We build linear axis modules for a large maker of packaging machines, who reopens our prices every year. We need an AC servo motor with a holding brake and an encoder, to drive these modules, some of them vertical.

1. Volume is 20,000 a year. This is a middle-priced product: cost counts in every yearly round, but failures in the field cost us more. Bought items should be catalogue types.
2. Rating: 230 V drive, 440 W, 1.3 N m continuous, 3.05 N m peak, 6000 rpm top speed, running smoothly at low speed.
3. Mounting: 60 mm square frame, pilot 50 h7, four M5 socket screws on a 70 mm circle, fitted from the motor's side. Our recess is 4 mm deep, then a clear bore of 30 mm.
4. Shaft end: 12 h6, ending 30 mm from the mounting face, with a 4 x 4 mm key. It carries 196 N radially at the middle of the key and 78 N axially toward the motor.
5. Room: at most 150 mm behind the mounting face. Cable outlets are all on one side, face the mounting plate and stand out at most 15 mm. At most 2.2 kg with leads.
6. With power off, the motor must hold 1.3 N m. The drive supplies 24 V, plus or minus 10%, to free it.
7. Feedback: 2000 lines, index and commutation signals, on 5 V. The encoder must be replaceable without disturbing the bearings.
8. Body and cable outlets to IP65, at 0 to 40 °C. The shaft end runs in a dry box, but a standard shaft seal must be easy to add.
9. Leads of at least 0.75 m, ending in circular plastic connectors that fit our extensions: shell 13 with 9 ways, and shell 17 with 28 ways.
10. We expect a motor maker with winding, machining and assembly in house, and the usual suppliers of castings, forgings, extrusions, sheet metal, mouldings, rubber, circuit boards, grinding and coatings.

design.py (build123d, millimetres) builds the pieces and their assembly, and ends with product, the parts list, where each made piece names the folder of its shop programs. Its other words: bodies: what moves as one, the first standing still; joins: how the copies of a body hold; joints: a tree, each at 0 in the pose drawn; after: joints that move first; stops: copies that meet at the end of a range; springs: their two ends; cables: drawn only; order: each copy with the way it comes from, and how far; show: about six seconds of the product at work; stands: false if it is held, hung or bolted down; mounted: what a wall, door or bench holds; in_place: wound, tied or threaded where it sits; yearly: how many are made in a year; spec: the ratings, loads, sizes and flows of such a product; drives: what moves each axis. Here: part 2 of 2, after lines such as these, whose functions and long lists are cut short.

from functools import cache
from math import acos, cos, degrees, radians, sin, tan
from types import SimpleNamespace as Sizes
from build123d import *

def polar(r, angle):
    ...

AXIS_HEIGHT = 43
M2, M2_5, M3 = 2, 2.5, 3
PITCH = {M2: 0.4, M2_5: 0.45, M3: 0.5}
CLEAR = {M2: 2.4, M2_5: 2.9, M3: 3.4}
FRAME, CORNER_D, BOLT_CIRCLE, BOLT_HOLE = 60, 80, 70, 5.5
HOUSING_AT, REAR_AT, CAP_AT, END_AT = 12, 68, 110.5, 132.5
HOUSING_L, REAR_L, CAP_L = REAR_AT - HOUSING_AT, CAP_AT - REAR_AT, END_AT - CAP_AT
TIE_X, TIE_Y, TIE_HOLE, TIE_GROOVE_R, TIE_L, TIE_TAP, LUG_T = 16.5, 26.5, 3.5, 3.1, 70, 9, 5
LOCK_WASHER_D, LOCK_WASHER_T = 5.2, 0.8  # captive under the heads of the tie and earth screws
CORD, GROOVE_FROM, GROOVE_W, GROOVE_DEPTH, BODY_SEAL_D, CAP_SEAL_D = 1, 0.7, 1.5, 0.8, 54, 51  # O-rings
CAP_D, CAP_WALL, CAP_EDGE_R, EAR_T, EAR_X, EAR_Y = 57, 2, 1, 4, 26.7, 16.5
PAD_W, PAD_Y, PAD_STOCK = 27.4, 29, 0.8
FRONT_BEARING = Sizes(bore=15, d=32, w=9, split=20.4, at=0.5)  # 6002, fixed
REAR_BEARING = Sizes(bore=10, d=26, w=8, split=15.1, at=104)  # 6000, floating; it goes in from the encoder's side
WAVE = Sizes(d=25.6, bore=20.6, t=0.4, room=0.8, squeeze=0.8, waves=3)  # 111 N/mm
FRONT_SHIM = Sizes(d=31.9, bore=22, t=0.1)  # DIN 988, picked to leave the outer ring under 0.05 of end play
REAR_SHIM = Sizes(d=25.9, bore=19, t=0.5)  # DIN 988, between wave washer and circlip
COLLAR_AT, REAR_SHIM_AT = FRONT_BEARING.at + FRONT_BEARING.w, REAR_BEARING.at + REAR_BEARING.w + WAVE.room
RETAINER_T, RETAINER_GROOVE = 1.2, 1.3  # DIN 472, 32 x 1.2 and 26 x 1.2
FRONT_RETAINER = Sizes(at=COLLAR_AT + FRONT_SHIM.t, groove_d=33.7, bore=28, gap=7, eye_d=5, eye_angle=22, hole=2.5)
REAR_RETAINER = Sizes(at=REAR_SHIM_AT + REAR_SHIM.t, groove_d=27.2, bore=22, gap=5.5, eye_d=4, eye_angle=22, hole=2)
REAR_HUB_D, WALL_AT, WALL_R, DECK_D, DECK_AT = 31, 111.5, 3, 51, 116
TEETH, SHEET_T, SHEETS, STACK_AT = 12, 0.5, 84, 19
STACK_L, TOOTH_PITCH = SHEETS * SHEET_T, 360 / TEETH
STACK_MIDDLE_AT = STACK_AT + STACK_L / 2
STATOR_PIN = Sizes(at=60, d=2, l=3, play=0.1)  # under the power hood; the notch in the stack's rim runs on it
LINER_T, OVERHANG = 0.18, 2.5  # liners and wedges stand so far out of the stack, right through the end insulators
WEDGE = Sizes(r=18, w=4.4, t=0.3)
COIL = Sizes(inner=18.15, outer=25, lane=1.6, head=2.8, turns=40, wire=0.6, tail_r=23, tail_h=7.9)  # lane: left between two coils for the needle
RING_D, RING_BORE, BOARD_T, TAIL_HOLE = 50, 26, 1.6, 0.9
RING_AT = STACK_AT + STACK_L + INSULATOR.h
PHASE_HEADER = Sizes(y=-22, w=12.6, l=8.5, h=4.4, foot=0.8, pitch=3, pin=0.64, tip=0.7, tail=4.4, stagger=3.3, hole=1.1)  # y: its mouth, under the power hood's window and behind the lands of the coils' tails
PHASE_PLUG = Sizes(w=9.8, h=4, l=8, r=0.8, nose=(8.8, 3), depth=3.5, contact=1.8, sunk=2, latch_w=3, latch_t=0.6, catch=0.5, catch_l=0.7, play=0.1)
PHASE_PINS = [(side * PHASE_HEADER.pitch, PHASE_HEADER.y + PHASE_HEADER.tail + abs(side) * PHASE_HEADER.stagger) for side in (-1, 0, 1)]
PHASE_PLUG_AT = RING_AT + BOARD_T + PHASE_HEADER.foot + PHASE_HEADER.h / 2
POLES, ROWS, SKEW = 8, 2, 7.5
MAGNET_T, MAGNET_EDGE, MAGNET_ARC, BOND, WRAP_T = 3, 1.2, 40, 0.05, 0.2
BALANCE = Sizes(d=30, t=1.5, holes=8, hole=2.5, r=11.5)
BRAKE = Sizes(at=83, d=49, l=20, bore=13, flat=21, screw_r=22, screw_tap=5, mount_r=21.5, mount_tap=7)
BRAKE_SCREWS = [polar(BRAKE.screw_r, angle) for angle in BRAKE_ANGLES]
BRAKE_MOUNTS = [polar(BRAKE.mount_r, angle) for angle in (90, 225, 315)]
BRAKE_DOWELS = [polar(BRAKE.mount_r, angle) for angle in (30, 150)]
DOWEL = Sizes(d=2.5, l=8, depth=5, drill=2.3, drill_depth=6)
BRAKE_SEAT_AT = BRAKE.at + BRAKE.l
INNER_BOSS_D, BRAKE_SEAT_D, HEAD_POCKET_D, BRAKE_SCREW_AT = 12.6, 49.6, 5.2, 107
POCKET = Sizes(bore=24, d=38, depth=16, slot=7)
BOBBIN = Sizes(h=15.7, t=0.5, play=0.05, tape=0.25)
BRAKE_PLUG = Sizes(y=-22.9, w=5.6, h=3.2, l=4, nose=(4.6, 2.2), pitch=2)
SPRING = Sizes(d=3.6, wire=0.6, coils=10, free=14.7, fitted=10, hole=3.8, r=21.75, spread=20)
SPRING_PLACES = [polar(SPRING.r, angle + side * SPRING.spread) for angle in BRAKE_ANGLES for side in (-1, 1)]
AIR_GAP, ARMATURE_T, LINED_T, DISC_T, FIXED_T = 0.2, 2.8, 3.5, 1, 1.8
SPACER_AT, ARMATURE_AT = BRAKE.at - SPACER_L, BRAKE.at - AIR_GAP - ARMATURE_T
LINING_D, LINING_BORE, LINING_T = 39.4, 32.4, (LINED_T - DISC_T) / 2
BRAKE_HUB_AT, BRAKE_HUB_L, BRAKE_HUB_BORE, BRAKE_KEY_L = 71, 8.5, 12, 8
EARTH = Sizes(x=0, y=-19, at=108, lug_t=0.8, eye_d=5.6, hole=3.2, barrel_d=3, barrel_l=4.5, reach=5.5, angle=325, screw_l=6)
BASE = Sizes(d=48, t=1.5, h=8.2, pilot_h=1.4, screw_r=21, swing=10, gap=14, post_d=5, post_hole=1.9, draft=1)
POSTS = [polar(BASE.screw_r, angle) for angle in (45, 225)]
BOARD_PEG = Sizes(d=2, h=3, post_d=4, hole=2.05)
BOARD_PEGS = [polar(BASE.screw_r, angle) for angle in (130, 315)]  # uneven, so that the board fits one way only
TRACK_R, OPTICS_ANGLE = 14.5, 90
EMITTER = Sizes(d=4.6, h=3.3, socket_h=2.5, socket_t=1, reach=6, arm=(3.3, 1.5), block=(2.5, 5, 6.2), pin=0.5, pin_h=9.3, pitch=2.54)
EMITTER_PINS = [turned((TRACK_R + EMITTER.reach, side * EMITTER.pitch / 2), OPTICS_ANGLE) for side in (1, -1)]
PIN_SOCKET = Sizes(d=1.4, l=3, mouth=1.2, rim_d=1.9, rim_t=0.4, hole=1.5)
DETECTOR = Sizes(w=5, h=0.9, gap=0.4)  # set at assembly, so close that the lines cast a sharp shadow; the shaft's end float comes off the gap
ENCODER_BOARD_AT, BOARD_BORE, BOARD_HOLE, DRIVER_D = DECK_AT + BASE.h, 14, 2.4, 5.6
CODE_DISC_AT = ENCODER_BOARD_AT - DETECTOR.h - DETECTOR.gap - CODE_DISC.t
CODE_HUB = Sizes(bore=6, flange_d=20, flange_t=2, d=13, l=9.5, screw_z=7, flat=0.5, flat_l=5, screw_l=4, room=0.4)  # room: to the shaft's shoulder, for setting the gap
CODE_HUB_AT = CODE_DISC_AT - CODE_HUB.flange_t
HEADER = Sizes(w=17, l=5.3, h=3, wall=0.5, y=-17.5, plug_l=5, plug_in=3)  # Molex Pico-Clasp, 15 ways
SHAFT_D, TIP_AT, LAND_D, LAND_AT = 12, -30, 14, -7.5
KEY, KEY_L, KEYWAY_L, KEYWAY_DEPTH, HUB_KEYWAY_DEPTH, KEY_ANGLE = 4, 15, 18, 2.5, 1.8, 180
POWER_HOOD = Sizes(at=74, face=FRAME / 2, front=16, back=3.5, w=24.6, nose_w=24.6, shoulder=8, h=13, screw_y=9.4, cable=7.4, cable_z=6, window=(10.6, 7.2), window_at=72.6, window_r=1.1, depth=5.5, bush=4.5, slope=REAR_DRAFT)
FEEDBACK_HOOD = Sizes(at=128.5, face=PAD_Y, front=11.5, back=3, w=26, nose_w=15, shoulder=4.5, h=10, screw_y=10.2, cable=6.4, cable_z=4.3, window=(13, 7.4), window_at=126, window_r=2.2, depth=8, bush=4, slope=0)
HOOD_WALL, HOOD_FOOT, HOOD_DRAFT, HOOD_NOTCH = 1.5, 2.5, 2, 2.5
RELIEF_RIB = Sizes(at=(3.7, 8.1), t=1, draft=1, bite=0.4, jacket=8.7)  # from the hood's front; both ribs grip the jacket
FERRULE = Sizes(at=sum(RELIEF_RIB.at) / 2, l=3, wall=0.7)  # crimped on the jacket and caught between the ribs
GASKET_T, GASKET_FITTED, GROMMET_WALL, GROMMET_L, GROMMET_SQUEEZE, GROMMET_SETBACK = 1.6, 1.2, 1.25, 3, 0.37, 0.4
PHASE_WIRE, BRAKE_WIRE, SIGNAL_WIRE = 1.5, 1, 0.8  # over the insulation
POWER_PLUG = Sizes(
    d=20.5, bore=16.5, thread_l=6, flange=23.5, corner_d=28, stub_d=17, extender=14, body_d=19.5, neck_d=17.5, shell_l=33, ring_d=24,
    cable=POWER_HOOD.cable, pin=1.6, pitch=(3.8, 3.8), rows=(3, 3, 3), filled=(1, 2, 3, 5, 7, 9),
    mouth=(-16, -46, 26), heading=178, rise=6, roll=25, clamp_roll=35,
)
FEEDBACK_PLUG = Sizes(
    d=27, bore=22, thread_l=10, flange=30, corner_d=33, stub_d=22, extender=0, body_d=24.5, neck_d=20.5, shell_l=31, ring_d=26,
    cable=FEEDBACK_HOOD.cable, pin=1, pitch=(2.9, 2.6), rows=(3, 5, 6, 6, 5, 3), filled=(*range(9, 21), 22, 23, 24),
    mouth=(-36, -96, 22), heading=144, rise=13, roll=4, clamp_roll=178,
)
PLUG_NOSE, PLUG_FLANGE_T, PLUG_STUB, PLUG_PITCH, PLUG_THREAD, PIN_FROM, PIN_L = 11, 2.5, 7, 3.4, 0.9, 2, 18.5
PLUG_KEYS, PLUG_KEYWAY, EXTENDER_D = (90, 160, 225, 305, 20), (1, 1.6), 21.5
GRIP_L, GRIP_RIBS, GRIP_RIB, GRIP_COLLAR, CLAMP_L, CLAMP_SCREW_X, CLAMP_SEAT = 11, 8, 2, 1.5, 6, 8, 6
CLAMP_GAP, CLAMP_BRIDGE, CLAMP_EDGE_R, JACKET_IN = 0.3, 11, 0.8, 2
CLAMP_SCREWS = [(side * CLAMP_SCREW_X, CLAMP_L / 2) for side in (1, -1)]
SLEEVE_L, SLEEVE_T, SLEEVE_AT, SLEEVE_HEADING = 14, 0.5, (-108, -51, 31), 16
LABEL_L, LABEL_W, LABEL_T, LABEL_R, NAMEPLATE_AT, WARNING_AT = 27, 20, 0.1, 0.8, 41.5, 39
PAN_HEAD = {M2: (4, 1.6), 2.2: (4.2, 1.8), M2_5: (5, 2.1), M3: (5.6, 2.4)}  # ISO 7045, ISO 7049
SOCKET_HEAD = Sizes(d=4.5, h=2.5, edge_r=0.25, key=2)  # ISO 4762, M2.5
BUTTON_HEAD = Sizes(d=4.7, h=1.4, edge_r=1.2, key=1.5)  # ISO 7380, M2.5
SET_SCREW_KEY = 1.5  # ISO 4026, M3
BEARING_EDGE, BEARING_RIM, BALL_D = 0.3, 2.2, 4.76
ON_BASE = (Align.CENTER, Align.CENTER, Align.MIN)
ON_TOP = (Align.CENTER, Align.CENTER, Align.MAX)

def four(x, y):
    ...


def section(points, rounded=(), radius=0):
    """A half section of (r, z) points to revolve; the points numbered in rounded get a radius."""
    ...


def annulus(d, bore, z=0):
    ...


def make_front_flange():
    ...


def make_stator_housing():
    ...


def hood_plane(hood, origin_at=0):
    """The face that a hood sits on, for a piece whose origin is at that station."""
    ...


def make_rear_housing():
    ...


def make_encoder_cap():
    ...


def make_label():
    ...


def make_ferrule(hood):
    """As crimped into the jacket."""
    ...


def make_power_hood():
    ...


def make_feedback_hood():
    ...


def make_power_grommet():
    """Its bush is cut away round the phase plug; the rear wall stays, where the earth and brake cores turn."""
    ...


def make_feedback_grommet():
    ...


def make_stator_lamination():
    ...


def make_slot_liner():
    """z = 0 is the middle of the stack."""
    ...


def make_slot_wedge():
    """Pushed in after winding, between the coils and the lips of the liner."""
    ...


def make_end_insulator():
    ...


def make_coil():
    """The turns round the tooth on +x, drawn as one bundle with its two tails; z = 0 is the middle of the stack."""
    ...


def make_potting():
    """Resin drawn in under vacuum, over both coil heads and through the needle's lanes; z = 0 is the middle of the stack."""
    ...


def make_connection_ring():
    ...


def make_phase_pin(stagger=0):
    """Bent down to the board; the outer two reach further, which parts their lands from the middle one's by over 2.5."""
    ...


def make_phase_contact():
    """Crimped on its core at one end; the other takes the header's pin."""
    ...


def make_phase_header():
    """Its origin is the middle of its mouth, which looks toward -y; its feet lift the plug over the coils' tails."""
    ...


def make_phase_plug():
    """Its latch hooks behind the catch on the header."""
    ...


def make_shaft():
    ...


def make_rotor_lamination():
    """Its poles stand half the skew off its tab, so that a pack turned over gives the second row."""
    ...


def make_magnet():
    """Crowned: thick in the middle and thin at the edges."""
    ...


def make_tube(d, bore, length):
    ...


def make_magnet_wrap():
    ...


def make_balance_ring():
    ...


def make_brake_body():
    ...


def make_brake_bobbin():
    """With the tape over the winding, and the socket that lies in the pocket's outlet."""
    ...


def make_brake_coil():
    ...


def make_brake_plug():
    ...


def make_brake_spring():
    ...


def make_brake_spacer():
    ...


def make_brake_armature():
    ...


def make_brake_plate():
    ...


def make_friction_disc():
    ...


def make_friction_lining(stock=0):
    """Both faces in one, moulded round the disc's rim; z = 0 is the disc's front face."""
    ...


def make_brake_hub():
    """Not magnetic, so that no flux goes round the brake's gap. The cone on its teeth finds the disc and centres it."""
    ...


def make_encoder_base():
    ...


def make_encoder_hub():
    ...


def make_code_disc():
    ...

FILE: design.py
def make_encoder_board():
    x, y = polar(BASE.screw_r, BASE.swing)
    with BuildPart() as board:
        with BuildSketch():
            add(annulus(BASE.d, BOARD_BORE))
            with PolarLocations(x - DRIVER_D / 2, 2):  # a driver reaches the base's screws through these, over its whole swing
                RectangleRounded(2 * DRIVER_D, 2 * y + DRIVER_D, DRIVER_D / 2, align=(Align.MIN, Align.CENTER), mode=Mode.SUBTRACT)
        extrude(amount=BOARD_T)
        for places, d in ((POSTS, BOARD_HOLE), (BOARD_PEGS, BOARD_PEG.hole), (EMITTER_PINS, PIN_SOCKET.hole)):
            with Locations(*places):
                Hole(d / 2)
    return board.part


def make_emitter():
    """Its holder runs outward past the disc to a block, whose two pins plug into the board."""
    s = EMITTER
    with BuildPart() as emitter:
        Cylinder(s.d / 2, s.h, align=ON_BASE)
        fillet(emitter.edges().sort_by(Axis.Z)[-1], s.d / 3)
        Box(s.reach, *s.arm, align=(Align.MIN, Align.CENTER, Align.MIN))
        with Locations((s.reach, 0)):
            Box(*s.block, align=ON_BASE)
            with GridLocations(0, s.pitch, 1, 2):
                Cylinder(s.pin / 2, s.pin_h, align=ON_BASE)
    return emitter.part


def make_pin_socket():
    s = PIN_SOCKET
    with BuildPart() as socket:
        extrude(annulus(s.d, EMITTER.pin), s.l)
        extrude(annulus(s.rim_d, EMITTER.pin, BOARD_T), s.rim_t)
        Cone(s.mouth / 2, EMITTER.pin / 2, s.mouth / 2, align=ON_BASE, mode=Mode.SUBTRACT)
    return socket.part


def make_detector():
    """The photodiodes of A and B lie interleaved on one track, so it needs no mask and keeps its quadrature when 0.2 off its place."""
    with BuildPart() as detector:
        Box(DETECTOR.w, DETECTOR.w, DETECTOR.h, align=ON_TOP)
    return detector.part


def plug_section():
    """The board plug across its way in, with the rib that keys it."""
    s = HEADER
    with BuildSketch(Plane.XZ) as sketch:
        with Locations((0, s.h / 2)):
            Rectangle(s.w - 2 * s.wall, s.h - 2 * s.wall)
        with Locations((s.w / 3, s.h - s.wall)):
            Rectangle(2 * s.wall, s.wall)
    return sketch.sketch


def make_header():
    """Its mouth is at y = 0 and looks toward -y."""
    with BuildPart() as header:
        Box(HEADER.w, HEADER.l, HEADER.h, align=(Align.CENTER, Align.MIN, Align.MIN))
        extrude(plug_section(), -HEADER.plug_in, mode=Mode.SUBTRACT)
    return header.part


def make_board_plug():
    with BuildPart() as plug:
        extrude(plug_section(), -HEADER.plug_in)
        Box(HEADER.w, HEADER.plug_l - HEADER.plug_in, HEADER.h, align=(Align.CENTER, Align.MAX, Align.MIN))
    return plug.part


# ---------------------------------------------------------------- Connectors


def contact_places(plug):
    """Every position of the insert, in the order of its numbers."""
    dx, dy = plug.pitch
    return [(((count - 1) / 2 - k) * dx, ((len(plug.rows) - 1) / 2 - row) * dy) for row, count in enumerate(plug.rows) for k in range(count)]


def make_receptacle(plug):
    r = plug.d / 2
    with BuildPart() as turn:  # one turn of the coupling thread's groove
        groove = section([(r - PLUG_THREAD, -PLUG_PITCH / 6), (r + PLUG_THREAD, -PLUG_PITCH / 3), (r + PLUG_THREAD, PLUG_PITCH / 3), (r - PLUG_THREAD, PLUG_PITCH / 6)])
        sweep(groove, Edge.make_helix(PLUG_PITCH, PLUG_PITCH, r), is_frenet=True)
    with BuildPart() as shell:
        Cylinder(r, PLUG_NOSE + PLUG_FLANGE_T, align=ON_BASE, rotation=(0, 0, 45))
        for k in range(int(plug.thread_l / PLUG_PITCH) + 1):
            with Locations((0, 0, plug.thread_l - (k + 1.5) * PLUG_PITCH)):
                add(turn.part, mode=Mode.SUBTRACT)
        with BuildSketch(Plane.XY.offset(PLUG_NOSE)):
            Rectangle(plug.flange, plug.flange)
            Circle(plug.corner_d / 2, mode=Mode.INTERSECT)
        extrude(amount=PLUG_FLANGE_T)
        with Locations((0, 0, PLUG_NOSE + PLUG_FLANGE_T)):
            Cylinder(plug.stub_d / 2, PLUG_STUB, align=ON_BASE)
        with BuildSketch():
            Circle(plug.bore / 2)
            for angle in PLUG_KEYS:
                with PolarLocations(plug.bore / 2, 1, angle):
                    Rectangle(*PLUG_KEYWAY)
        extrude(amount=PLUG_NOSE, mode=Mode.SUBTRACT)
        with Locations(*contact_places(plug)):
            Hole(plug.pin / 2)
    return shell.part


def make_pin(plug):
    with BuildPart() as pin:
        Cylinder(plug.pin / 2, PIN_L, align=ON_BASE)
        fillet(pin.edges().sort_by(Axis.Z)[0], plug.pin / 3)
    return pin.part


def make_extender(plug):
    with BuildPart() as extender:
        extrude(annulus(EXTENDER_D, plug.stub_d), plug.extender)
        extrude(annulus(plug.flange, plug.stub_d, plug.extender), -PLUG_FLANGE_T)
    return extender.part


def clamp_half(plug):
    """The part of the clamp ring that comes off as the saddle."""
    with BuildSketch() as sketch:
        add(annulus(plug.ring_d, plug.cable))
        with Locations((0, CLAMP_GAP)):
            Rectangle(plug.ring_d, plug.ring_d, align=(Align.CENTER, Align.MIN), mode=Mode.INTERSECT)
    return sketch.sketch


def make_backshell(plug):
    """z = 0 is the front of its clamp ring."""
    front, body, bore = CLAMP_L - plug.shell_l, plug.body_d / 2, plug.stub_d / 2
    with BuildPart() as shell:
        outside = [(body, front), (body, front + GRIP_L), (plug.neck_d / 2, 0), (plug.ring_d / 2, 0), (plug.ring_d / 2, CLAMP_L)]
        inside = [(plug.cable / 2, CLAMP_L), (plug.cable / 2, -GRIP_RIB), (bore, front + GRIP_L), (bore, front)]
        revolve(section(outside + inside, (3, 4), CLAMP_EDGE_R), Axis.Z)
        with BuildSketch(Plane.XY.offset(front)), PolarLocations(body, GRIP_RIBS):
            Circle(GRIP_RIB / 2)
        extrude(amount=GRIP_L)
        extrude(annulus(plug.body_d + 2 * GRIP_COLLAR, plug.stub_d, front), GRIP_COLLAR)
        Box(plug.corner_d, plug.ring_d, CLAMP_L, align=(Align.CENTER, Align.MIN, Align.MIN), mode=Mode.SUBTRACT)
        with BuildSketch(Plane.XZ), Locations(*CLAMP_SCREWS):
            Circle(M2 / 2)
        extrude(amount=plug.ring_d, mode=Mode.SUBTRACT)
    return shell.part


def make_saddle(plug):
    with BuildPart() as saddle:
        extrude(clamp_half(plug), CLAMP_L)
        with BuildSketch(Plane.XZ.offset(-CLAMP_SEAT)), Locations((0, CLAMP_L / 2)):  # seats for the screw heads
            Rectangle(plug.corner_d, CLAMP_L)
            Rectangle(CLAMP_BRIDGE, CLAMP_L, mode=Mode.SUBTRACT)
        extrude(amount=-plug.ring_d, mode=Mode.SUBTRACT)
        with BuildSketch(Plane.XZ), Locations(*CLAMP_SCREWS):
            Circle(CLEAR[M2] / 2)
        extrude(amount=-plug.ring_d, mode=Mode.SUBTRACT)
    return saddle.part


def make_marker_sleeve():
    return make_tube(POWER_PLUG.cable + 2 * SLEEVE_T, POWER_PLUG.cable, SLEEVE_L)


# ---------------------------------------------------------------- Standard parts


def make_pan_screw(d, length):
    head, height = PAN_HEAD[d]
    with BuildPart() as screw:
        Cylinder(head / 2, height, align=ON_BASE)
        fillet(screw.edges().sort_by(Axis.Z)[-1], height / 2)
        Cylinder(d / 2, length, align=ON_TOP)
        chamfer(screw.edges().sort_by(Axis.Z)[0], d / 8)
        for plane in (Plane.XZ, Plane.YZ):
            with BuildSketch(plane):
                Polygon((-d / 2, height), (-d / 6, height / 3), (d / 6, height / 3), (d / 2, height), align=None)
            extrude(amount=d / 8, both=True, mode=Mode.SUBTRACT)
    return screw.part


def make_socket_screw(head, length):
    with BuildPart() as screw:
        Cylinder(head.d / 2, head.h, align=ON_BASE)
        fillet(screw.edges().sort_by(Axis.Z)[-1], head.edge_r)
        Cylinder(M2_5 / 2, length, align=ON_TOP)
        chamfer(screw.edges().sort_by(Axis.Z)[0], M2_5 / 8)
        with BuildSketch(Plane.XY.offset(head.h)):
            RegularPolygon(head.key / 2, 6, major_radius=False)
        extrude(amount=-head.h / 2, mode=Mode.SUBTRACT)
    return screw.part


def make_dowel(pin):
    """ISO 2338."""
    with BuildPart() as dowel:
        Cylinder(pin.d / 2, pin.l, align=ON_BASE)
        chamfer(dowel.edges().filter_by(GeomType.CIRCLE), pin.d / 10)
    return dowel.part


def make_set_screw():
    """ISO 4026, M3."""
    with BuildPart() as screw:
        Cylinder(M3 / 2, CODE_HUB.screw_l, align=ON_TOP)
        chamfer(screw.edges().sort_by(Axis.Z)[0], M3 / 8)
        with BuildSketch():
            RegularPolygon(SET_SCREW_KEY / 2, 6, major_radius=False)
        extrude(amount=-SET_SCREW_KEY, mode=Mode.SUBTRACT)
    return screw.part


def make_washer_screw(length):
    with BuildPart() as screw:
        with Locations((0, 0, LOCK_WASHER_T)):
            add(make_pan_screw(M3, length))
        Cylinder(LOCK_WASHER_D / 2, LOCK_WASHER_T, align=ON_BASE)
    return screw.part


def ball_path(bearing, play=0):
    """What the balls sweep as they go round."""
    with BuildPart() as path, Locations((0, 0, bearing.w / 2)):
        Torus((bearing.bore + bearing.d) / 4, BALL_D / 2 + play)
    return path.part


def make_inner_ring(bearing):
    with BuildPart() as ring:
        extrude(annulus(bearing.split, bearing.bore), bearing.w)
        add(ball_path(bearing, BOND), mode=Mode.SUBTRACT)
    return ring.part


def make_outer_ring(bearing):
    """With its balls and shields, which lie a little below its faces."""
    with BuildPart() as ring:
        extrude(annulus(bearing.d, bearing.split + 2 * BOND), bearing.w)
        chamfer(ring.edges().filter_by(GeomType.CIRCLE).group_by(SortBy.RADIUS)[-1], BEARING_EDGE)
        for z in (0, bearing.w - BEARING_EDGE):
            extrude(annulus(bearing.d - 2 * BEARING_RIM, bearing.bore, z), BEARING_EDGE, mode=Mode.SUBTRACT)
        add(ball_path(bearing))
    return ring.part


def make_retaining_ring(s):
    eyes = [polar((s.bore - RETAINER_T) / 2, side * s.eye_angle) for side in (1, -1)]
    with BuildPart() as ring:
        with BuildSketch():
            add(annulus(s.groove_d, s.bore))
            Rectangle(s.groove_d, s.gap, align=(Align.MIN, Align.CENTER), mode=Mode.SUBTRACT)
            with Locations(*eyes):
                Circle(s.eye_d / 2)
                Circle(s.hole / 2, mode=Mode.SUBTRACT)
        extrude(amount=RETAINER_T)
    return ring.part


def make_shim(shim):
    return make_tube(shim.d, shim.bore, shim.t)


def make_wave_washer():
    """At its free height, which is more than its room."""
    s = WAVE
    swing = (s.room + s.squeeze - s.t) / 2
    with BuildPart() as washer:
        rims = []
        for d in (s.bore, s.d):
            with BuildLine(mode=Mode.PRIVATE) as rim:
                Spline(*[(*polar(d / 2, angle), swing * cos(radians(s.waves * angle)) - s.t / 2) for angle in range(0, 360, 15)], periodic=True)
            rims.append(rim.edge())
        extrude(Face.make_surface_from_curves(*rims), s.t, dir=(0, 0, 1))
    return washer.part


def make_o_ring(bore):
    with BuildPart() as ring:
        Torus((bore + CORD) / 2, CORD / 2)
    return ring.part


def make_key(length, round_ends=False):
    """Lies along z, with its seat at x = 0."""
    with BuildPart() as key:
        with BuildSketch(Plane.YZ):
            if round_ends:
                SlotOverall(length, KEY, rotation=90)
            else:
                Rectangle(KEY, length)
        extrude(amount=KEY)
    return key.part


def make_earth_lug():
    s = EARTH
    with BuildPart() as lug:
        with BuildSketch():
            Circle(s.eye_d / 2)
            Rectangle(s.reach, s.barrel_d - s.lug_t, align=(Align.MIN, Align.CENTER))
            Circle(s.hole / 2, mode=Mode.SUBTRACT)
        extrude(amount=-s.lug_t)
        with Locations((s.reach, 0)):
            Cylinder(s.barrel_d / 2, s.barrel_l, align=ON_TOP)
            Hole(PHASE_WIRE / 2)
    return lug.part


# ---------------------------------------------------------------- Places

MOTOR = Plane((0, 0, AXIS_HEIGHT), x_dir=(0, -1, 0), z_dir=(-1, 0, 0)).location
REARWARD, FORWARD, UP, DOWN = (-1, 0, 0), (1, 0, 0), (0, 0, 1), (0, 0, -1)


def at(station, x=0, y=0, turn=0):
    return MOTOR * Pos(x, y, station) * Rot(0, 0, turn)


def on_shaft(station, r=0, turn=0):
    """A place on the rotor, with x toward its keys."""
    return at(station, turn=KEY_ANGLE + turn) * Pos(r, 0, 0)


def on_header(side=0):
    return at(PHASE_PLUG_AT, side * PHASE_HEADER.pitch, PHASE_HEADER.y)


def on_hood(hood, y=0, z=0):
    return MOTOR * hood_plane(hood).location * Pos(0, y, z)


def on_jacket(hood):
    return on_hood(hood, z=hood.cable_z) * Pos(hood.front - FERRULE.at - FERRULE.l / 2, 0, 0) * Rot(0, 90, 0)


def on_plug(plug, z=0, x=0, y=0):
    along = Vector(*polar(cos(radians(plug.rise)), plug.heading), sin(radians(plug.rise)))
    return Plane(plug.mouth, x_dir=polar(1, plug.heading + 90), z_dir=along).location * Rot(0, 0, plug.roll) * Pos(x, y, z)


def on_clamp(plug, z=0):
    return on_plug(plug, PLUG_NOSE + PLUG_FLANGE_T + plug.extender + plug.shell_l - CLAMP_L + z) * Rot(0, 0, plug.clamp_roll)


def on_sleeve(z=0):
    return Plane(SLEEVE_AT, z_dir=polar(1, SLEEVE_HEADING)).location * Pos(0, 0, z)


def pin_places(plug):
    return [on_plug(plug, PIN_FROM, *contact_places(plug)[number - 1]) for number in plug.filled]


def clamp_screw_places(plug):
    return [on_clamp(plug) * Pos(x, CLAMP_SEAT, z) * Rot(-90, 0, 0) for x, z in CLAMP_SCREWS]


def heading(place, direction=(0, 0, 1)):
    return [round(v, 3) for v in (place * Pos(direction)).position - place.position]


def via(place, direction=(0, 0, 1)):
    """A point of a cable's way."""
    return ["frame", [round(v, 2) for v in place.position], heading(place, direction)]


def lead(hood, coils, plug, *tag):
    """A jacketed lead from its grommet, through two loose coils, into its connector's clamp."""
    start = on_hood(hood, z=hood.cable_z)
    first = [via(start * Pos(hood.front + x, 0, 0), (1, 0, 0)) for x in (-RELIEF_RIB.jacket, GROMMET_SETBACK)]
    last = [*tag, *[via(on_clamp(plug, z), (0, 0, -1)) for z in (CLAMP_L, -JACKET_IN)]]
    points = [Vector(p) for p in (first[-1][1], *coils, last[0][1])]
    middle = [["frame", list(b), [round(v, 2) for v in ((c - b).normalized() + (b - a).normalized()).normalized()]] for a, b, c in zip(points, points[1:], points[2:])]
    return {"d": hood.cable, "finish": "black rubber", "through": first + middle + last}


def pin_cores(plug, sizes, colours):
    """The cores from where the jacket ends in a connector to its pins"""
    jacket_end = PLUG_NOSE + PLUG_FLANGE_T + plug.extender + plug.shell_l - CLAMP_L - JACKET_IN
    places, packed = [contact_places(plug)[number - 1] for number in plug.filled], plug.cable / plug.bore
    return [
        {"d": d, "finish": f"{colour} plastic", "through": [via(on_plug(plug, PIN_FROM + PIN_L, x, y)), via(on_plug(plug, jacket_end, x * packed, y * packed))]}
        for (x, y), d, colour in zip(places, sizes, colours)
    ]


def core(d, colour, hood, side, up, *way):
    """A core of a lead, from where the jacket ends in the hood to its terminal"""
    start = on_hood(hood, z=hood.cable_z + up) * Pos(hood.front - RELIEF_RIB.jacket, side, 0)
    return {"d": d, "finish": f"{colour} plastic", "through": [via(start, (-1, 0, 0)), *way]}


def inward(x, r, station):
    return via(at(station, x, -r), (0, 1, 0))


MAGNET_PLACES = [on_shaft(STACK_AT + row * STACK_L / ROWS, turn=k * 360 / POLES + (row - 0.5) * SKEW) for row in range(ROWS) for k in range(POLES)]
ROTOR_SHEET_PLACES = [on_shaft(STACK_AT + row * STACK_L / ROWS + (k + row) * SHEET_T) * Rot(180 * row, 0, 0) for row in range(ROWS) for k in range(SHEETS // ROWS)]
SLOT_PLACES = [at(STACK_MIDDLE_AT, turn=(k + 0.5) * TOOTH_PITCH) for k in range(TEETH)]
POWER_COILS = [
    (-40, -8, 7), (-34, -28, 10), (-46, -50, 12), (-69, -59, 12), (-93, -57, 12), (-116, -44, 12), (-136, -20, 12), (-152, 20, 13), (-182, 70, 6),
    (-196, 120, 4), (-172, 152, 4), (-128, 148, 4), (-86, 108, 10), (-54, 66, 12), (-30, 28, 5), (-19, -5, 4), (-22, -38, 4), (-36, -64, 4),
    (-61, -91, 5), (-91, -111, 15), (-118, -102, 20), (-126, -76, 28),
]
FEEDBACK_COILS = [
    (-98, 6, 8), (-78, 17, 5), (-50, 17, 4), (-28, -3, 4), (-30, -32, 4), (-53, -51, 4), (-90, -56, 4), (-117, -39, 4), (-141, -12, 4), (-160, 26, 4),
    (-156, 66, 4), (-120, 90, 4), (-72, 84, 4), (-26, 62, 5), (3, 38, 7), (10, 7, 7), (4, -20, 7), (-9, -48, 10), (-33, -73, 12), (-69, -83, 8),
    (-100, -94, 4), (-128, -99, 6), (-149, -83, 18), (-148, -58, 35), (-130, -43, 43), (-105, -46, 43),
]
PHASE_COLOURS, BRAKE_COLOURS = ("red", "white", "black"), ("yellow", "blue")
SIGNAL_COLOURS = (*[c for pair in ("green", "blue", "yellow", "brown", "grey", "orange") for c in (pair, "white")], "red", "black", "grey")

# Supply rails, all from the separate drive, which also holds the overload and torque-off circuits:
#   U, V, W  230 V, 5.5 A crest, 15.5 A peak   power pins 1, 2, 3      0.75 mm2 cores to the phase plug, the connection ring and its twelve coils
#   earth                                      power pin 5             0.75 mm2 core, crimped to the lug in the rear housing
#   brake    24 V, 0.4 A, brake output         power pins 7, 9         two cores to the plug on the brake coil's bobbin
#   encoder  5 V, 0.2 A, feedback input        feedback pins 22, 23    with A, B, Z on 9-14, U, V, W on 15-20 and the shield on 24, to the board's plug
# No core is spliced: each ends in a plug or in the lug. The earth core has a bow of slack, and is the last to come taut.
WIRE_TURN_R, EARTH_BOW, BYPASS_AT, SIGNAL_AT = 27, 4, 74.4, ENCODER_BOARD_AT + BOARD_T + HEADER.h / 2
BOBBIN_AT = BRAKE.at + POCKET.depth - BOBBIN.h
EARTH_END = Vector(EARTH.x, EARTH.y) + Vector(polar(EARTH.reach, EARTH.angle))
cables = [
    lead(POWER_HOOD, POWER_COILS, POWER_PLUG, via(on_sleeve()), via(on_sleeve(SLEEVE_L))),
    lead(FEEDBACK_HOOD, FEEDBACK_COILS, FEEDBACK_PLUG),
    *[
        core(PHASE_WIRE, colour, POWER_HOOD, 1.7 * side, -1, *[inward(PHASE_HEADER.pitch * side, PHASE_PLUG.l - sunk - PHASE_HEADER.y, PHASE_PLUG_AT) for sunk in (0, PHASE_PLUG.sunk)])
        for side, colour in zip((-1, 0, 1), PHASE_COLOURS)
    ],
    core(
        PHASE_WIRE, "green", POWER_HOOD, 1.7, 1, inward(3.2, WIRE_TURN_R, BYPASS_AT), via(at(79.5, EARTH_END.X, EARTH_END.Y)),
        via(at(91, EARTH_END.X + EARTH_BOW, EARTH_END.Y)), via(at(EARTH.at - EARTH.barrel_l, EARTH_END.X, EARTH_END.Y)),
    ),
    *[
        core(BRAKE_WIRE, colour, POWER_HOOD, x, 1, inward(x - 2.2, WIRE_TURN_R, BYPASS_AT), via(at(BOBBIN_AT - BRAKE_PLUG.l, side * BRAKE_PLUG.pitch / 2, BRAKE_PLUG.y)))
        for x, side, colour in zip((-1.2, 0), (-1, 1), BRAKE_COLOURS)
    ],
    *[
        core(SIGNAL_WIRE, colour, FEEDBACK_HOOD, k / 3, k % 3 - 1, inward(0.6 * k, PAD_Y, SIGNAL_AT + k % 2), inward(k, HEADER.plug_l - HEADER.plug_in - HEADER.y, SIGNAL_AT))
        for k, colour in zip((*range(-7, -1), *range(2, 8), -1, 0, 1), SIGNAL_COLOURS)
    ],
    *pin_cores(POWER_PLUG, [PHASE_WIRE] * 4 + [BRAKE_WIRE] * 2, (*PHASE_COLOURS, "green", *BRAKE_COLOURS)),
    *pin_cores(FEEDBACK_PLUG, [SIGNAL_WIRE] * len(SIGNAL_COLOURS), SIGNAL_COLOURS),
]

if __name__ == "__main__":
    stator_lamination, rotor_lamination, liner, magnet = make_stator_lamination(), make_rotor_lamination(), make_slot_liner(), make_magnet()
    balance_ring, wedge, spring, spacer = make_balance_ring(), make_slot_wedge(), make_brake_spring(), make_brake_spacer()
    tie_screw, cap_screw, hood_screw, clamp_screw = make_washer_screw(TIE_L), make_pan_screw(M2_5, 10), make_pan_screw(M2, 6), make_pan_screw(M2, 12)
    base_screw, board_screw, dowel, pin_socket = make_pan_screw(M2_5, 5), make_pan_screw(2.2, 6.5), make_dowel(DOWEL), make_pin_socket()
    plate_screw, brake_screw = make_socket_screw(BUTTON_HEAD, 12), make_socket_screw(SOCKET_HEAD, 10)
    power_pin, feedback_pin, body_seal, label = make_pin(POWER_PLUG), make_pin(FEEDBACK_PLUG), make_o_ring(BODY_SEAL_D), make_label()
    long_pin, phase_contact = make_phase_pin(PHASE_HEADER.stagger), make_phase_contact()
    seal_z, key_r, optics = GROOVE_FROM + GROOVE_W / 2, SHAFT_D / 2 - KEYWAY_DEPTH, (*polar(TRACK_R, OPTICS_ANGLE), OPTICS_ANGLE)
    assembly = Compound(children=[
        at(0) * make_front_flange(),  # Front flange-1
        at(HOUSING_AT) * make_stator_housing(),  # Stator housing-1
        at(REAR_AT) * make_rear_housing(),  # Rear housing-1
        at(CAP_AT) * make_encoder_cap(),  # Encoder cap-1
        *[at(z) * body_seal for z in (HOUSING_AT + seal_z, REAR_AT - seal_z)],  # Body O-ring
        at(CAP_AT + seal_z) * make_o_ring(CAP_SEAL_D),  # Cap O-ring-1
        *[at(REAR_AT + LUG_T, x, y) * tie_screw for x, y in four(TIE_X, TIE_Y)],  # Tie screw
        *[at(CAP_AT + EAR_T, x, y) * cap_screw for x, y in four(EAR_X, EAR_Y)],  # Cap screw
        at(NAMEPLATE_AT, FRAME / 2) * Rot(0, 90, 0) * label,  # Nameplate-1
        at(WARNING_AT, 0, FRAME / 2, 90) * Rot(0, 90, 0) * label,  # Warning label-1
        *[at(STACK_AT + k * SHEET_T) * stator_lamination for k in range(SHEETS)],  # Stator lamination
        at(STATOR_PIN.at, 0, -FRAME / 2) * Rot(-90, 0, 0) * make_dowel(STATOR_PIN),  # Stator pin-1
        *[place * liner for place in SLOT_PLACES],  # Slot liner
        *[place * wedge for place in SLOT_PLACES],  # Slot wedge
        at(STACK_AT) * Rot(0, 180, 0) * make_end_insulator(),  # End insulator-1
        at(STACK_AT + STACK_L) * make_end_insulator(),  # End insulator-2
        *[at(STACK_MIDDLE_AT, turn=k * TOOTH_PITCH) * make_coil() for k in range(TEETH)],  # Stator coil
        at(STACK_MIDDLE_AT) * make_potting(),  # Potting-1

        at(RING_AT) * make_connection_ring(),  # Connection ring-1
        on_header() * make_phase_header(),  # Phase header-1
        on_header() * make_phase_plug(),  # Phase plug-1
        on_header() * make_phase_pin(),  # Short phase pin-1
        *[on_header(side) * long_pin for side in (-1, 1)],  # Long phase pin
        *[on_header(side) * phase_contact for side in (-1, 0, 1)],  # Phase contact
        on_shaft(0) * make_shaft(),  # Shaft-1
        on_shaft(TIP_AT + KEY_L / 2, key_r) * make_key(KEY_L),  # Output key-1
        *[on_shaft(z) * balance_ring for z in (STACK_AT - BALANCE.t, STACK_AT + STACK_L)],  # Balance ring
        *[place * rotor_lamination for place in ROTOR_SHEET_PLACES],  # Rotor lamination
        *[place * magnet for place in MAGNET_PLACES],  # Rotor magnet
        on_shaft(STACK_AT) * make_magnet_wrap(),  # Magnet wrap-1
        at(FRONT_BEARING.at) * make_inner_ring(FRONT_BEARING),  # Front bearing inner-1
        at(FRONT_BEARING.at) * make_outer_ring(FRONT_BEARING),  # Front bearing outer-1
        at(COLLAR_AT) * make_shim(FRONT_SHIM),  # Front shim-1
        at(FRONT_RETAINER.at) * make_retaining_ring(FRONT_RETAINER),  # Retaining ring-1
        at(REAR_BEARING.at) * make_inner_ring(REAR_BEARING),  # Rear bearing inner-1
        at(REAR_BEARING.at) * make_outer_ring(REAR_BEARING),  # Rear bearing outer-1
        at(REAR_SHIM_AT - WAVE.room / 2) * make_wave_washer(),  # Wave washer-1
        at(REAR_SHIM_AT) * make_shim(REAR_SHIM),  # Rear shim-1
        at(REAR_RETAINER.at) * make_retaining_ring(REAR_RETAINER),  # Rear retaining ring-1
        at(BRAKE.at) * make_brake_body(),  # Brake body-1
        *[at(BRAKE_SEAT_AT - DOWEL.depth, x, y) * dowel for x, y in BRAKE_DOWELS],  # Brake dowel
        at(BOBBIN_AT) * make_brake_bobbin(),  # Brake bobbin-1
        at(BOBBIN_AT + BOBBIN.t) * make_brake_coil(),  # Brake coil-1
        at(BOBBIN_AT, 0, BRAKE_PLUG.y) * make_brake_plug(),  # Brake plug-1
        *[at(BRAKE.at - AIR_GAP, x, y) * spring for x, y in SPRING_PLACES],  # Brake spring
        *[at(SPACER_AT, x, y) * spacer for x, y in BRAKE_SCREWS],  # Brake spacer
        at(ARMATURE_AT) * make_brake_armature(),  # Brake armature-1
        on_shaft(SPACER_AT + LINING_T) * make_friction_disc(),  # Friction disc-1
        on_shaft(SPACER_AT + LINING_T) * make_friction_lining(),  # Friction lining-1
        at(SPACER_AT - FIXED_T) * make_brake_plate(),  # Brake plate-1
        *[at(SPACER_AT - FIXED_T, x, y) * Rot(180, 0, 0) * plate_screw for x, y in BRAKE_SCREWS],  # Plate screw
        *[at(BRAKE_SCREW_AT, x, y) * brake_screw for x, y in BRAKE_MOUNTS],  # Brake screw
        on_shaft(BRAKE_HUB_AT) * make_brake_hub(),  # Brake hub-1
        on_shaft(BRAKE_HUB_AT + BRAKE_HUB_L / 2, key_r) * make_key(BRAKE_KEY_L, round_ends=True),  # Hub key-1
        at(EARTH.at, EARTH.x, EARTH.y, EARTH.angle) * make_earth_lug(),  # Earth lug-1
        at(EARTH.at - EARTH.lug_t, EARTH.x, EARTH.y) * Rot(180, 0, 0) * make_washer_screw(EARTH.screw_l),  # Earth screw-1
        at(DECK_AT) * make_encoder_base(),  # Encoder base-1
        *[at(DECK_AT + BASE.t, side * BASE.screw_r) * base_screw for side in (1, -1)],  # Base screw
        at(DECK_AT + BASE.t, *optics) * make_emitter(),  # Emitter-1
        on_shaft(CODE_HUB_AT) * make_encoder_hub(),  # Encoder hub-1
        on_shaft(CODE_HUB_AT + CODE_HUB.screw_z, CODE_HUB.bore / 2 - CODE_HUB.flat + CODE_HUB.screw_l) * Rot(0, 90, 0) * make_set_screw(),  # Set screw-1
        on_shaft(CODE_DISC_AT) * make_code_disc(),  # Code disc-1
        at(ENCODER_BOARD_AT) * make_encoder_board(),  # Encoder board-1
        at(ENCODER_BOARD_AT, *optics) * make_detector(),  # Detector-1
        *[at(ENCODER_BOARD_AT, x, y) * pin_socket for x, y in EMITTER_PINS],  # Pin socket
        *[at(ENCODER_BOARD_AT + BOARD_T, x, y) * board_screw for x, y in POSTS],  # Board screw
        at(ENCODER_BOARD_AT + BOARD_T, 0, HEADER.y) * make_header(),  # Board header-1
        at(ENCODER_BOARD_AT + BOARD_T, 0, HEADER.y) * make_board_plug(),  # Board plug-1
        on_jacket(POWER_HOOD) * make_ferrule(POWER_HOOD),  # Power ferrule-1
        on_jacket(FEEDBACK_HOOD) * make_ferrule(FEEDBACK_HOOD),  # Feedback ferrule-1
        on_hood(POWER_HOOD) * make_power_grommet(),  # Power grommet-1
        on_hood(POWER_HOOD, z=GASKET_FITTED) * make_power_hood(),  # Power hood-1
        on_hood(FEEDBACK_HOOD) * make_feedback_grommet(),  # Feedback grommet-1
        on_hood(FEEDBACK_HOOD, z=GASKET_FITTED) * make_feedback_hood(),  # Feedback hood-1
        *[on_hood(hood, side * hood.screw_y, GASKET_FITTED + HOOD_FOOT) * hood_screw for hood in (POWER_HOOD, FEEDBACK_HOOD) for side in (1, -1)],  # Hood screw
        on_plug(POWER_PLUG) * make_receptacle(POWER_PLUG),  # Power connector-1
        *[place * power_pin for place in pin_places(POWER_PLUG)],  # Power pin
        on_plug(POWER_PLUG, PLUG_NOSE + PLUG_FLANGE_T) * make_extender(POWER_PLUG),  # Power extender-1
        on_clamp(POWER_PLUG) * make_backshell(POWER_PLUG),  # Power backshell-1
        on_clamp(POWER_PLUG) * make_saddle(POWER_PLUG),  # Power saddle-1
        *[place * clamp_screw for place in clamp_screw_places(POWER_PLUG)],  # Power saddle screw
        on_sleeve() * make_marker_sleeve(),  # Marker sleeve-1
        on_plug(FEEDBACK_PLUG) * make_receptacle(FEEDBACK_PLUG),  # Feedback connector-1
        *[place * feedback_pin for place in pin_places(FEEDBACK_PLUG)],  # Feedback pin
        on_clamp(FEEDBACK_PLUG) * make_backshell(FEEDBACK_PLUG),  # Feedback backshell-1
        on_clamp(FEEDBACK_PLUG) * make_saddle(FEEDBACK_PLUG),  # Feedback saddle-1
        *[place * clamp_screw for place in clamp_screw_places(FEEDBACK_PLUG)],  # Feedback saddle screw
    ])


# ---------------------------------------------------------------- Product


def copies(name, count):
    return [f"{name}-{k + 1}" for k in range(count)]


def made(folder, material, finish):
    return {"folder": folder, "material": material, "finish": finish}


def bought(name, material, finish, **more):
    return {"bought": name, "material": material, "finish": finish, **more}


def put(what, side=REARWARD, travel=60):
    return {"put": [what] if isinstance(what, str) else what, "from": side, "travel": travel}


def group(name, first, *steps):
    return {"group": name, "steps": [{"put": [first]}, *steps]}


STATOR_STACK, ROTOR_STACK = copies("Stator lamination", SHEETS), copies("Rotor lamination", SHEETS)
COILS, LINERS, MAGNETS = copies("Stator coil", TEETH), copies("Slot liner", TEETH), copies("Rotor magnet", POLES * ROWS)
POWER_UNIT = "AMP CPC connector, shell 13, 9 ways, 600 V 13 A, with pins, extender and cable clamp"
FEEDBACK_UNIT = "AMP CPC connector, shell 17, 28 ways, with pins and cable clamp"
WEDGES, DOWELS, PIN_SOCKETS = copies("Slot wedge", TEETH), copies("Brake dowel", len(BRAKE_DOWELS)), copies("Pin socket", len(EMITTER_PINS))
COIL_UNIT = "solenoid coil 24 V 9.6 W, class H, 1400 turns of 0.224 on a taped bobbin with a keyed socket"
HEADER_UNIT = "right-angle board socket, 3 ways, 3.0 pitch, staggered pins, 600 V 8.5 A, for 125 C"
PLUG_UNIT = "keyed latching plug with crimp contacts, 3 ways, 3.0 pitch, 600 V 8.5 A, for 125 C"
BEARING_GRADE = "2Z, clearance C3, polyurea grease for 150 C"  # shielded; the press fits take up part of the clearance
HEADER_PINS, PLUG_CONTACTS = ["Short phase pin-1", *copies("Long phase pin", 2)], copies("Phase contact", len(PHASE_PINS))
KEY_SIDE = heading(on_shaft(0), (1, 0, 0))


def connector_parts(name, plug):
    return [f"{name} connector-1", *copies(f"{name} pin", len(plug.filled)), f"{name} backshell-1", f"{name} saddle-1", *copies(f"{name} saddle screw", 2)]


product = {
    "name": "AC servo motor with brake and encoder, 60 mm flange",
    "yearly": 20000,
    "pieces": {
        "Front flange": made("front_flange", "aluminium A380", "aluminium"),
        "Stator housing": made("stator_housing", "aluminium 6063-T6", "black paint"),
        "Rear housing": made("rear_housing", "aluminium A380", "aluminium"),
        "Encoder cap": made("encoder_cap", "aluminium A380", "aluminium"),
        "Nameplate": made("label", "PET", "#a9adb3 plastic"),
        "Warning label": made("label", "PET", "#e4e2dc plastic"),
        "Stator lamination": made("stator_lamination", "electrical steel M400-50A", "steel"),
        "Rotor lamination": made("rotor_lamination", "electrical steel M400-50A", "steel"),
        "End insulator": made("end_insulator", "PPS-GF40", "#e8e0c8 plastic"),
        "Connection ring": made("connection_ring", "FR4", "green plastic"),
        "Shaft": made("shaft", "steel C45", "steel"),
        "Balance ring": made("balance_ring", "brass C260", "brass"),
        "Brake body": made("brake_body", "free-cutting steel 11SMnPb30", "zinc steel"),
        "Brake spring": made("brake_spring", "spring steel", "steel"),
        "Brake armature": made("brake_armature", "steel DC01", "steel"),
        "Brake plate": made("brake_plate", "steel DC01", "steel"),
        "Friction disc": made("friction_disc", "steel DC01", "steel"),
        "Friction lining": made("friction_lining", "bakelite", "#5a4632 plastic"),  # resin-bonded holding-brake compound, static friction 0.45
        "Brake hub": made("brake_hub", "stainless steel 303", "steel"),
        "Encoder base": made("encoder_base", "PPS-GF40", "black plastic"),
        "Encoder hub": made("encoder_hub", "aluminium 6061-T6", "aluminium"),
        "Encoder board": made("encoder_board", "FR4", "green plastic"),
        "Power hood": made("power_hood", "PBT-GF30 V0", "black plastic"),
        "Feedback hood": made("feedback_hood", "PBT-GF30 V0", "black plastic"),
        "Power grommet": made("power_grommet", "rubber FKM", "black rubber"),  # 55 Shore A
        "Feedback grommet": made("feedback_grommet", "rubber FKM", "black rubber"),  # 55 Shore A
        "Slot liner": bought(f"creased aramid slot paper {LINER_T}, class H", "card", "#f0e6c8 plastic"),
        "Slot wedge": bought(f"aramid slot closure strip {WEDGE.w} x {WEDGE.t}, class H", "card", "#f0e6c8 plastic"),
        "Stator coil": bought(f"enamelled copper winding wire {COIL.wire}, class H, {COIL.turns} turns wound on the stator tooth", "copper", "copper", grams=11.2),
        "Potting": bought("epoxy potting resin, class H", "resin", "clear", grams=15),
        "Stator pin": {"bought": "ISO2338 2x3"},
        "Phase header": bought(HEADER_UNIT, "PPS-GF40", "black plastic"),
        "Short phase pin": bought(HEADER_UNIT, "brass C260", "tin"),
        "Long phase pin": bought(HEADER_UNIT, "brass C260", "tin"),
        "Phase plug": bought(PLUG_UNIT, "PA6 V0", "black plastic"),
        "Phase contact": bought(PLUG_UNIT, "brass C260", "tin"),
        "Rotor magnet": bought("arc magnet NdFeB N45SH, 21 x 9.7 x 3, nickel plated", "NdFeB", "nickel", grams=3.7),
        "Magnet wrap": bought("resin-impregnated glass banding tape 0.2", "glass fibre", "clear", grams=1.6),
        "Front bearing inner": {"bought": "BEARING 6002", "note": BEARING_GRADE},
        "Front bearing outer": {"bought": "BEARING 6002", "note": BEARING_GRADE},
        "Rear bearing inner": {"bought": "BEARING 6000", "note": BEARING_GRADE},
        "Rear bearing outer": {"bought": "BEARING 6000", "note": BEARING_GRADE},
        "Retaining ring": bought("internal circlip DIN 472 32 x 1.2", "spring steel", "blackened steel", flexible=True),
        "Rear retaining ring": bought("internal circlip DIN 472 26 x 1.2", "spring steel", "blackened steel", flexible=True),
        "Front shim": bought("shim washer DIN 988 22 x 32 x 0.1, or thicker as measured", "spring steel", "steel"),
        "Rear shim": bought("shim washer DIN 988 19 x 26 x 0.5", "spring steel", "steel"),
        "Wave washer": bought("bearing preload wave washer 25.6 x 20.6 x 0.4, 1.6 high", "spring steel", "blackened steel", flexible=True),
        "Output key": bought("parallel key DIN 6885 B 4 x 4 x 15", "steel C45", "steel"),
        "Hub key": bought("parallel key DIN 6885 A 4 x 4 x 8", "steel C45", "steel"),
        "Brake coil": bought(COIL_UNIT, "copper", "copper", grams=50),
        "Brake bobbin": bought(COIL_UNIT, "PPS-GF40", "black plastic", grams=3),
        "Brake plug": bought("keyed crimp plug with friction lock, 2 ways, 2.0 pitch, 3 A, for 150 C", "PPS-GF40", "white plastic", grams=0.2),
        "Brake dowel": {"bought": "ISO2338 2.5x8"},
        "Brake spacer": bought("ground spacer sleeve 4 x 2.7 x 6.5", "stainless steel 304", "steel"),
        "Code disc": bought("glass code disc 33.2 x 13.2 x 1, 2000 lines, index and three commutation tracks", "glass", "clear", grams=2.3),
        "Emitter": bought("infrared encoder LED 850 nm, 50 mA, with collimating lens, in a two-pin holder", "PPS-GF40", "black plastic", grams=0.5),
        "Pin socket": bought("solder-in spring receptacle for a 0.5 pin", "brass C360", "gold", grams=0.04),
        "Detector": bought("phased-array photodiode encoder chip iC-PT3320, A B Z U V W, 400 kHz, optoQFN32, for 120 C", "resin", "black plastic", grams=0.1),
        "Board header": bought("Molex Pico-Clasp 202396-1507 socket, 15 ways, for 105 C", "PA6-GF30", "#efe9d6 plastic", grams=0.3),
        "Board plug": bought("Molex Pico-Clasp 501330-1500 keyed plug, 15 ways, for 105 C", "PBT-GF30", "white plastic", grams=0.3),
        "Power ferrule": bought("strain-relief crimp ring for 7.4 cable", "brass C260", "brass"),
        "Feedback ferrule": bought("strain-relief crimp ring for 6.4 cable", "brass C260", "brass"),
        "Earth lug": bought("right-angle ring terminal M3, 0.75 mm2", "copper", "tin"),
        "Body O-ring": {"bought": "ORING 54x1", "material": "rubber FKM"},
        "Cap O-ring": {"bought": "ORING 51x1", "material": "rubber FKM"},
        "Tie screw": bought(
            "pan head screw M3 x 70 with captive spring washer, cross recess, JIS B 1188", "bolt steel 23MnB4", "zinc steel",
            threads=[{"male": True, "d": M3, "pitch": PITCH[M3], "from": [0, 0, -HOUSING_L], "to": [0, 0, LOCK_WASHER_T - TIE_L]}],
        ),
        "Cap screw": {"bought": "ISO7045 M2.5x10"},
        "Hood screw": {"bought": "ISO7045 M2x6"},
        "Base screw": {"bought": "ISO7045 M2.5x5"},
        "Earth screw": bought(
            "pan head screw M3 x 6 with captive spring washer, cross recess, JIS B 1188", "bolt steel 23MnB4", "zinc steel",
            threads=[{"male": True, "d": M3, "pitch": PITCH[M3], "from": [0, 0, 0], "to": [0, 0, LOCK_WASHER_T - EARTH.screw_l]}],
        ),
        "Plate screw": {"bought": "ISO7380 M2.5x12"},
        "Brake screw": {"bought": "ISO4762 M2.5x10"},
        "Set screw": {"bought": "ISO4026 M3x4"},
        "Board screw": {"bought": "TAPPING 2.2x6.5"},
        "Marker sleeve": bought("heat-shrink cable tag 9.5 / 4.8", "TPE", "black rubber"),
        **{f"Power {part}": bought(POWER_UNIT, "PA6-GF30 V0", "black plastic") for part in ("connector", "extender", "backshell", "saddle")},
        **{f"Feedback {part}": bought(FEEDBACK_UNIT, "PA6-GF30 V0", "black plastic") for part in ("connector", "backshell", "saddle")},
        "Power pin": bought(POWER_UNIT, "brass C260", "gold"),
        "Feedback pin": bought(FEEDBACK_UNIT, "brass C260", "gold"),
        "Power saddle screw": bought(POWER_UNIT, "steel", "zinc steel"),
        "Feedback saddle screw": bought(FEEDBACK_UNIT, "steel", "zinc steel"),
    },
    "bodies": {
        "frame": ["Front flange-1"],
        "rotor": [  # the lined disc also floats 0.1 along its spline when the brake is freed
            "Shaft-1", "Output key-1", *copies("Balance ring", 2), *ROTOR_STACK, *MAGNETS, "Magnet wrap-1", "Front bearing inner-1", "Rear bearing inner-1",
            "Brake hub-1", "Hub key-1", "Friction disc-1", "Friction lining-1", "Encoder hub-1", "Set screw-1", "Code disc-1",
        ],
        "armature": ["Brake armature-1"],
    },
    "joins": [
        *[[a, b, "glue"] for a, b in zip(STATOR_STACK, STATOR_STACK[1:])],  # baked bonding varnish
        *[[sheet, "Stator housing-1", "press"] for sheet in STATOR_STACK],  # shrunk in with retaining compound
        *[[coil, other, how] for coil in COILS for other, how in (("Potting-1", "glue"), ("Connection ring-1", "solder"))],
        *[[liner, coil, "glue"] for liner, coil in zip(LINERS, COILS)],  # by the potting
        *[[wedge, "Potting-1", "glue"] for wedge in WEDGES],
        ["Stator pin-1", "Stator housing-1", "press"],
        *[[pin, "Connection ring-1", "solder"] for pin in HEADER_PINS],
        ["Phase plug-1", "Phase header-1", "snap"],
        *[[insulator, "Potting-1", "glue"] for insulator in copies("End insulator", 2)],
        *[[part, "Shaft-1", "press"] for part in (*ROTOR_STACK, *copies("Balance ring", 2), "Front bearing inner-1", "Rear bearing inner-1", "Brake hub-1", "Output key-1")],
        *[[magnet, f"Balance ring-{k // POLES + 1}", "glue"] for k, magnet in enumerate(MAGNETS)],
        *[[magnet, "Magnet wrap-1", "glue"] for magnet in MAGNETS],
        ["Friction lining-1", "Friction disc-1", "overmould"],
        ["Brake bobbin-1", "Brake body-1", "glue"],  # potted in
        ["Brake plug-1", "Brake bobbin-1", "press"],  # held by its contacts and friction lock
        *[[dowel, "Brake body-1", "press"] for dowel in DOWELS],
        ["Code disc-1", "Encoder hub-1", "glue"],
        ["Emitter-1", "Encoder base-1", "glue"],
        *[[part, "Encoder board-1", "solder"] for part in ("Detector-1", "Board header-1", *PIN_SOCKETS)],
        ["Board plug-1", "Board header-1", "press"],  # held by its contacts and friction lock, and pulls out by hand
        ["Power grommet-1", "Stator housing-1", "glue"],  # bedded in sealant, which shuts the housings' seam under it
        ["Nameplate-1", "Stator housing-1", "glue"],
        ["Warning label-1", "Stator housing-1", "glue"],
    ],
    "joints": [
        {"name": "shaft", "type": "hinge", "on": "frame", "moves": "rotor", "at": at(0).position, "axis": FORWARD, "after": {"brake": AIR_GAP}},
        {"name": "brake", "type": "slide", "on": "frame", "moves": "armature", "at": at(ARMATURE_AT).position, "axis": REARWARD, "range": [0, AIR_GAP]},
    ],
    "stops": [
        {"joint": "brake", "at": 0, "between": ["Brake armature-1", "Friction lining-1"]},
        {"joint": "brake", "at": AIR_GAP, "between": ["Brake armature-1", "Brake body-1"]},
    ],
    # Six springs of 23 N on two faces at 18 mm hold 2.2 N m with the lining's friction of 0.45, and 1.3 N m down to 0.27. Spline and guides give 0.7 degrees of backlash.
    # Against their 138 N the coil, at 130 C and 21.6 V and with the shaft's leakage, pulls 230 N across the new gap of 0.2, 180 N across 0.25 and 154 N across 0.28, the wear limit.
    "springs": [
        {"copy": f"Brake spring-{k + 1}", "from": ["frame", at(BRAKE.at - AIR_GAP + SPRING.fitted, x, y).position], "to": ["armature", at(BRAKE.at - AIR_GAP, x, y).position]}
        for k, (x, y) in enumerate(SPRING_PLACES)
    ],
    # 160 turns a phase and, with hot magnets, 0.25 mWb a tooth give 0.24 N m an ampere: 1.3 N m at 5.5 A crest. 36000 degrees a second are 6000 rpm.
    # Beside the needle's lane a coil side has 18.4 mm2, 70 % of it wire, 0.64 over its enamel; a phase has 1.07 ohm, and the winding loses 49 W cold.
    "drives": [{"joint": "shaft", "by": ["Stator coil-1", "Rotor magnet-1"], "rated": 1.3, "peak": 3.05, "speed": 36000, "brake": True}],
    "cables": cables,
    "order": [
        group("ring", "Connection ring-1", put(["Phase header-1", *HEADER_PINS])),
        group(
            "stator", STATOR_STACK[0], *[put(sheet, travel=5) for sheet in STATOR_STACK[1:]],
            put("End insulator-1", FORWARD), put(LINERS), put("End insulator-2"),
            {"put": COILS, "in_place": "wound"}, put(WEDGES), {"put": ["Potting-1"], "in_place": "poured"}, put("@ring"),
        ),
        group("housed stator", "Stator housing-1", put("Stator pin-1", DOWN), put("@stator", travel=70)),
        group(
            "rotor", "Shaft-1", *[put(part, travel=120) for part in ("Balance ring-1", *ROTOR_STACK)],  # the sheets go on as two baked packs
            *[put(magnet, heading(place, (1, 0, 0)), 10) for magnet, place in zip(MAGNETS, MAGNET_PLACES)], put("Balance ring-2", travel=120),
            {"put": ["Magnet wrap-1"], "in_place": "wound"},
            put("Hub key-1", KEY_SIDE), put("Brake hub-1", travel=70),  # pressed with the shaft's collar on a ring anvil, before balancing
        ),
        group("lined disc", "Friction disc-1", put("Friction lining-1")),
        group(  # screwed shut on a splined mandrel, which centres the disc in the body's bore
            "brake", "Brake body-1", put(DOWELS), put(["Brake bobbin-1", "Brake coil-1"], FORWARD),
            *[put(parts, FORWARD) for parts in (copies("Brake spring", len(SPRING_PLACES)), "Brake armature-1", copies("Brake spacer", 3), "@lined disc", "Brake plate-1", copies("Plate screw", 3))],
        ),
        group(  # the power lead's earth lug and brake plug come in through the window while the housing is open
            "rear end", "Rear housing-1", *[put(part, FORWARD) for part in ("Earth lug-1", "Earth screw-1", "@brake")], put(copies("Brake screw", 3)),
            put("Brake plug-1", FORWARD), put("Body O-ring-2", FORWARD), put("Cap O-ring-1"),
        ),
        group("code wheel", "Encoder hub-1", put("Code disc-1")),  # centred on its tracks, with its index at the set screw and its chrome toward the detector
        group("read head", "Encoder board-1", put("Detector-1", FORWARD), put("Board header-1"), put(PIN_SOCKETS)),
        {"put": ["Front flange-1"]},
        put(["Front bearing inner-1", "Front bearing outer-1"]), put("Front shim-1"), put("Retaining ring-1"), put("Body O-ring-1"),
        put("@rotor"), put("@housed stator", travel=130),  # a centre guides the shaft's tail until the rear bearing is in
        put("@rear end", travel=80), put(copies("Tie screw", 4), travel=130),  # with 24 V on the brake, so that its disc floats onto the hub
        put(["Rear bearing inner-1", "Rear bearing outer-1"]),  # pressed by its inner ring, with the shaft end on the anvil and the flange clear of the nest
        put("Wave washer-1"), put("Rear shim-1"), put("Rear retaining ring-1"),
        put(["Phase plug-1", *PLUG_CONTACTS], DOWN),
        put("Encoder base-1"), put(copies("Base screw", 2)), put("Emitter-1"), put("@code wheel"), put("Set screw-1", KEY_SIDE),  # a step gauge on the base's posts sets the disc's gap
        put("@read head"), put(copies("Board screw", 2)), put("Board plug-1", DOWN),  # commutation is trimmed now, and the base screws tightened
        put("Encoder cap-1"), put(copies("Cap screw", 4)),  # the cap slides along the feedback lead, whose jacket passes its window
        *[put([f"Power {part}-1", f"Feedback {part}-1"], DOWN) for part in ("grommet", "ferrule", "hood")], put(copies("Hood screw", 4), DOWN),
        # Tag, connectors, grommets and ferrules come already fitted on their leads
        put("Marker sleeve-1", UP), put([*connector_parts("Power", POWER_PLUG), "Power extender-1"], UP, 80), put(connector_parts("Feedback", FEEDBACK_PLUG), UP, 80),
        put("Output key-1", KEY_SIDE), put("Nameplate-1", UP), put("Warning label-1", UP),
    ],
    "show": [
        {"move": {"brake": AIR_GAP}, "seconds": 0.3},
        {"move": {"shaft": 90}, "seconds": 0.7},
        {"move": {"shaft": 180}, "seconds": 0.7},
        {"move": {"shaft": 1080}, "seconds": 2.2},
        {"move": {"shaft": 0}, "seconds": 2.2},
        {"move": {"brake": 0}, "seconds": 0.3},
    ],
    "stands": False,
    "mounted": ["Front flange-1"],
    "spec": {
        "grams": 1900,
        "volts": 230,  # the drive also gives 24 V for the brake and 5 V for the encoder, on cores of their own
        "watts": 440,
        "ip": 65,  # the body and the cable outlets; the shaft's seal is an option and isn't fitted
        "mates": [["Front flange-1", "PCD 70"]],
        "loads": [
            {"on": "Shaft-1", "newtons": 196, "way": DOWN, "at": at(TIP_AT + KEY_L / 2).position},
            {"on": "Shaft-1", "newtons": 78, "way": REARWARD, "at": at(TIP_AT).position},
            {"joint": "shaft", "newton_metres": 3.05},
        ],
    },
}
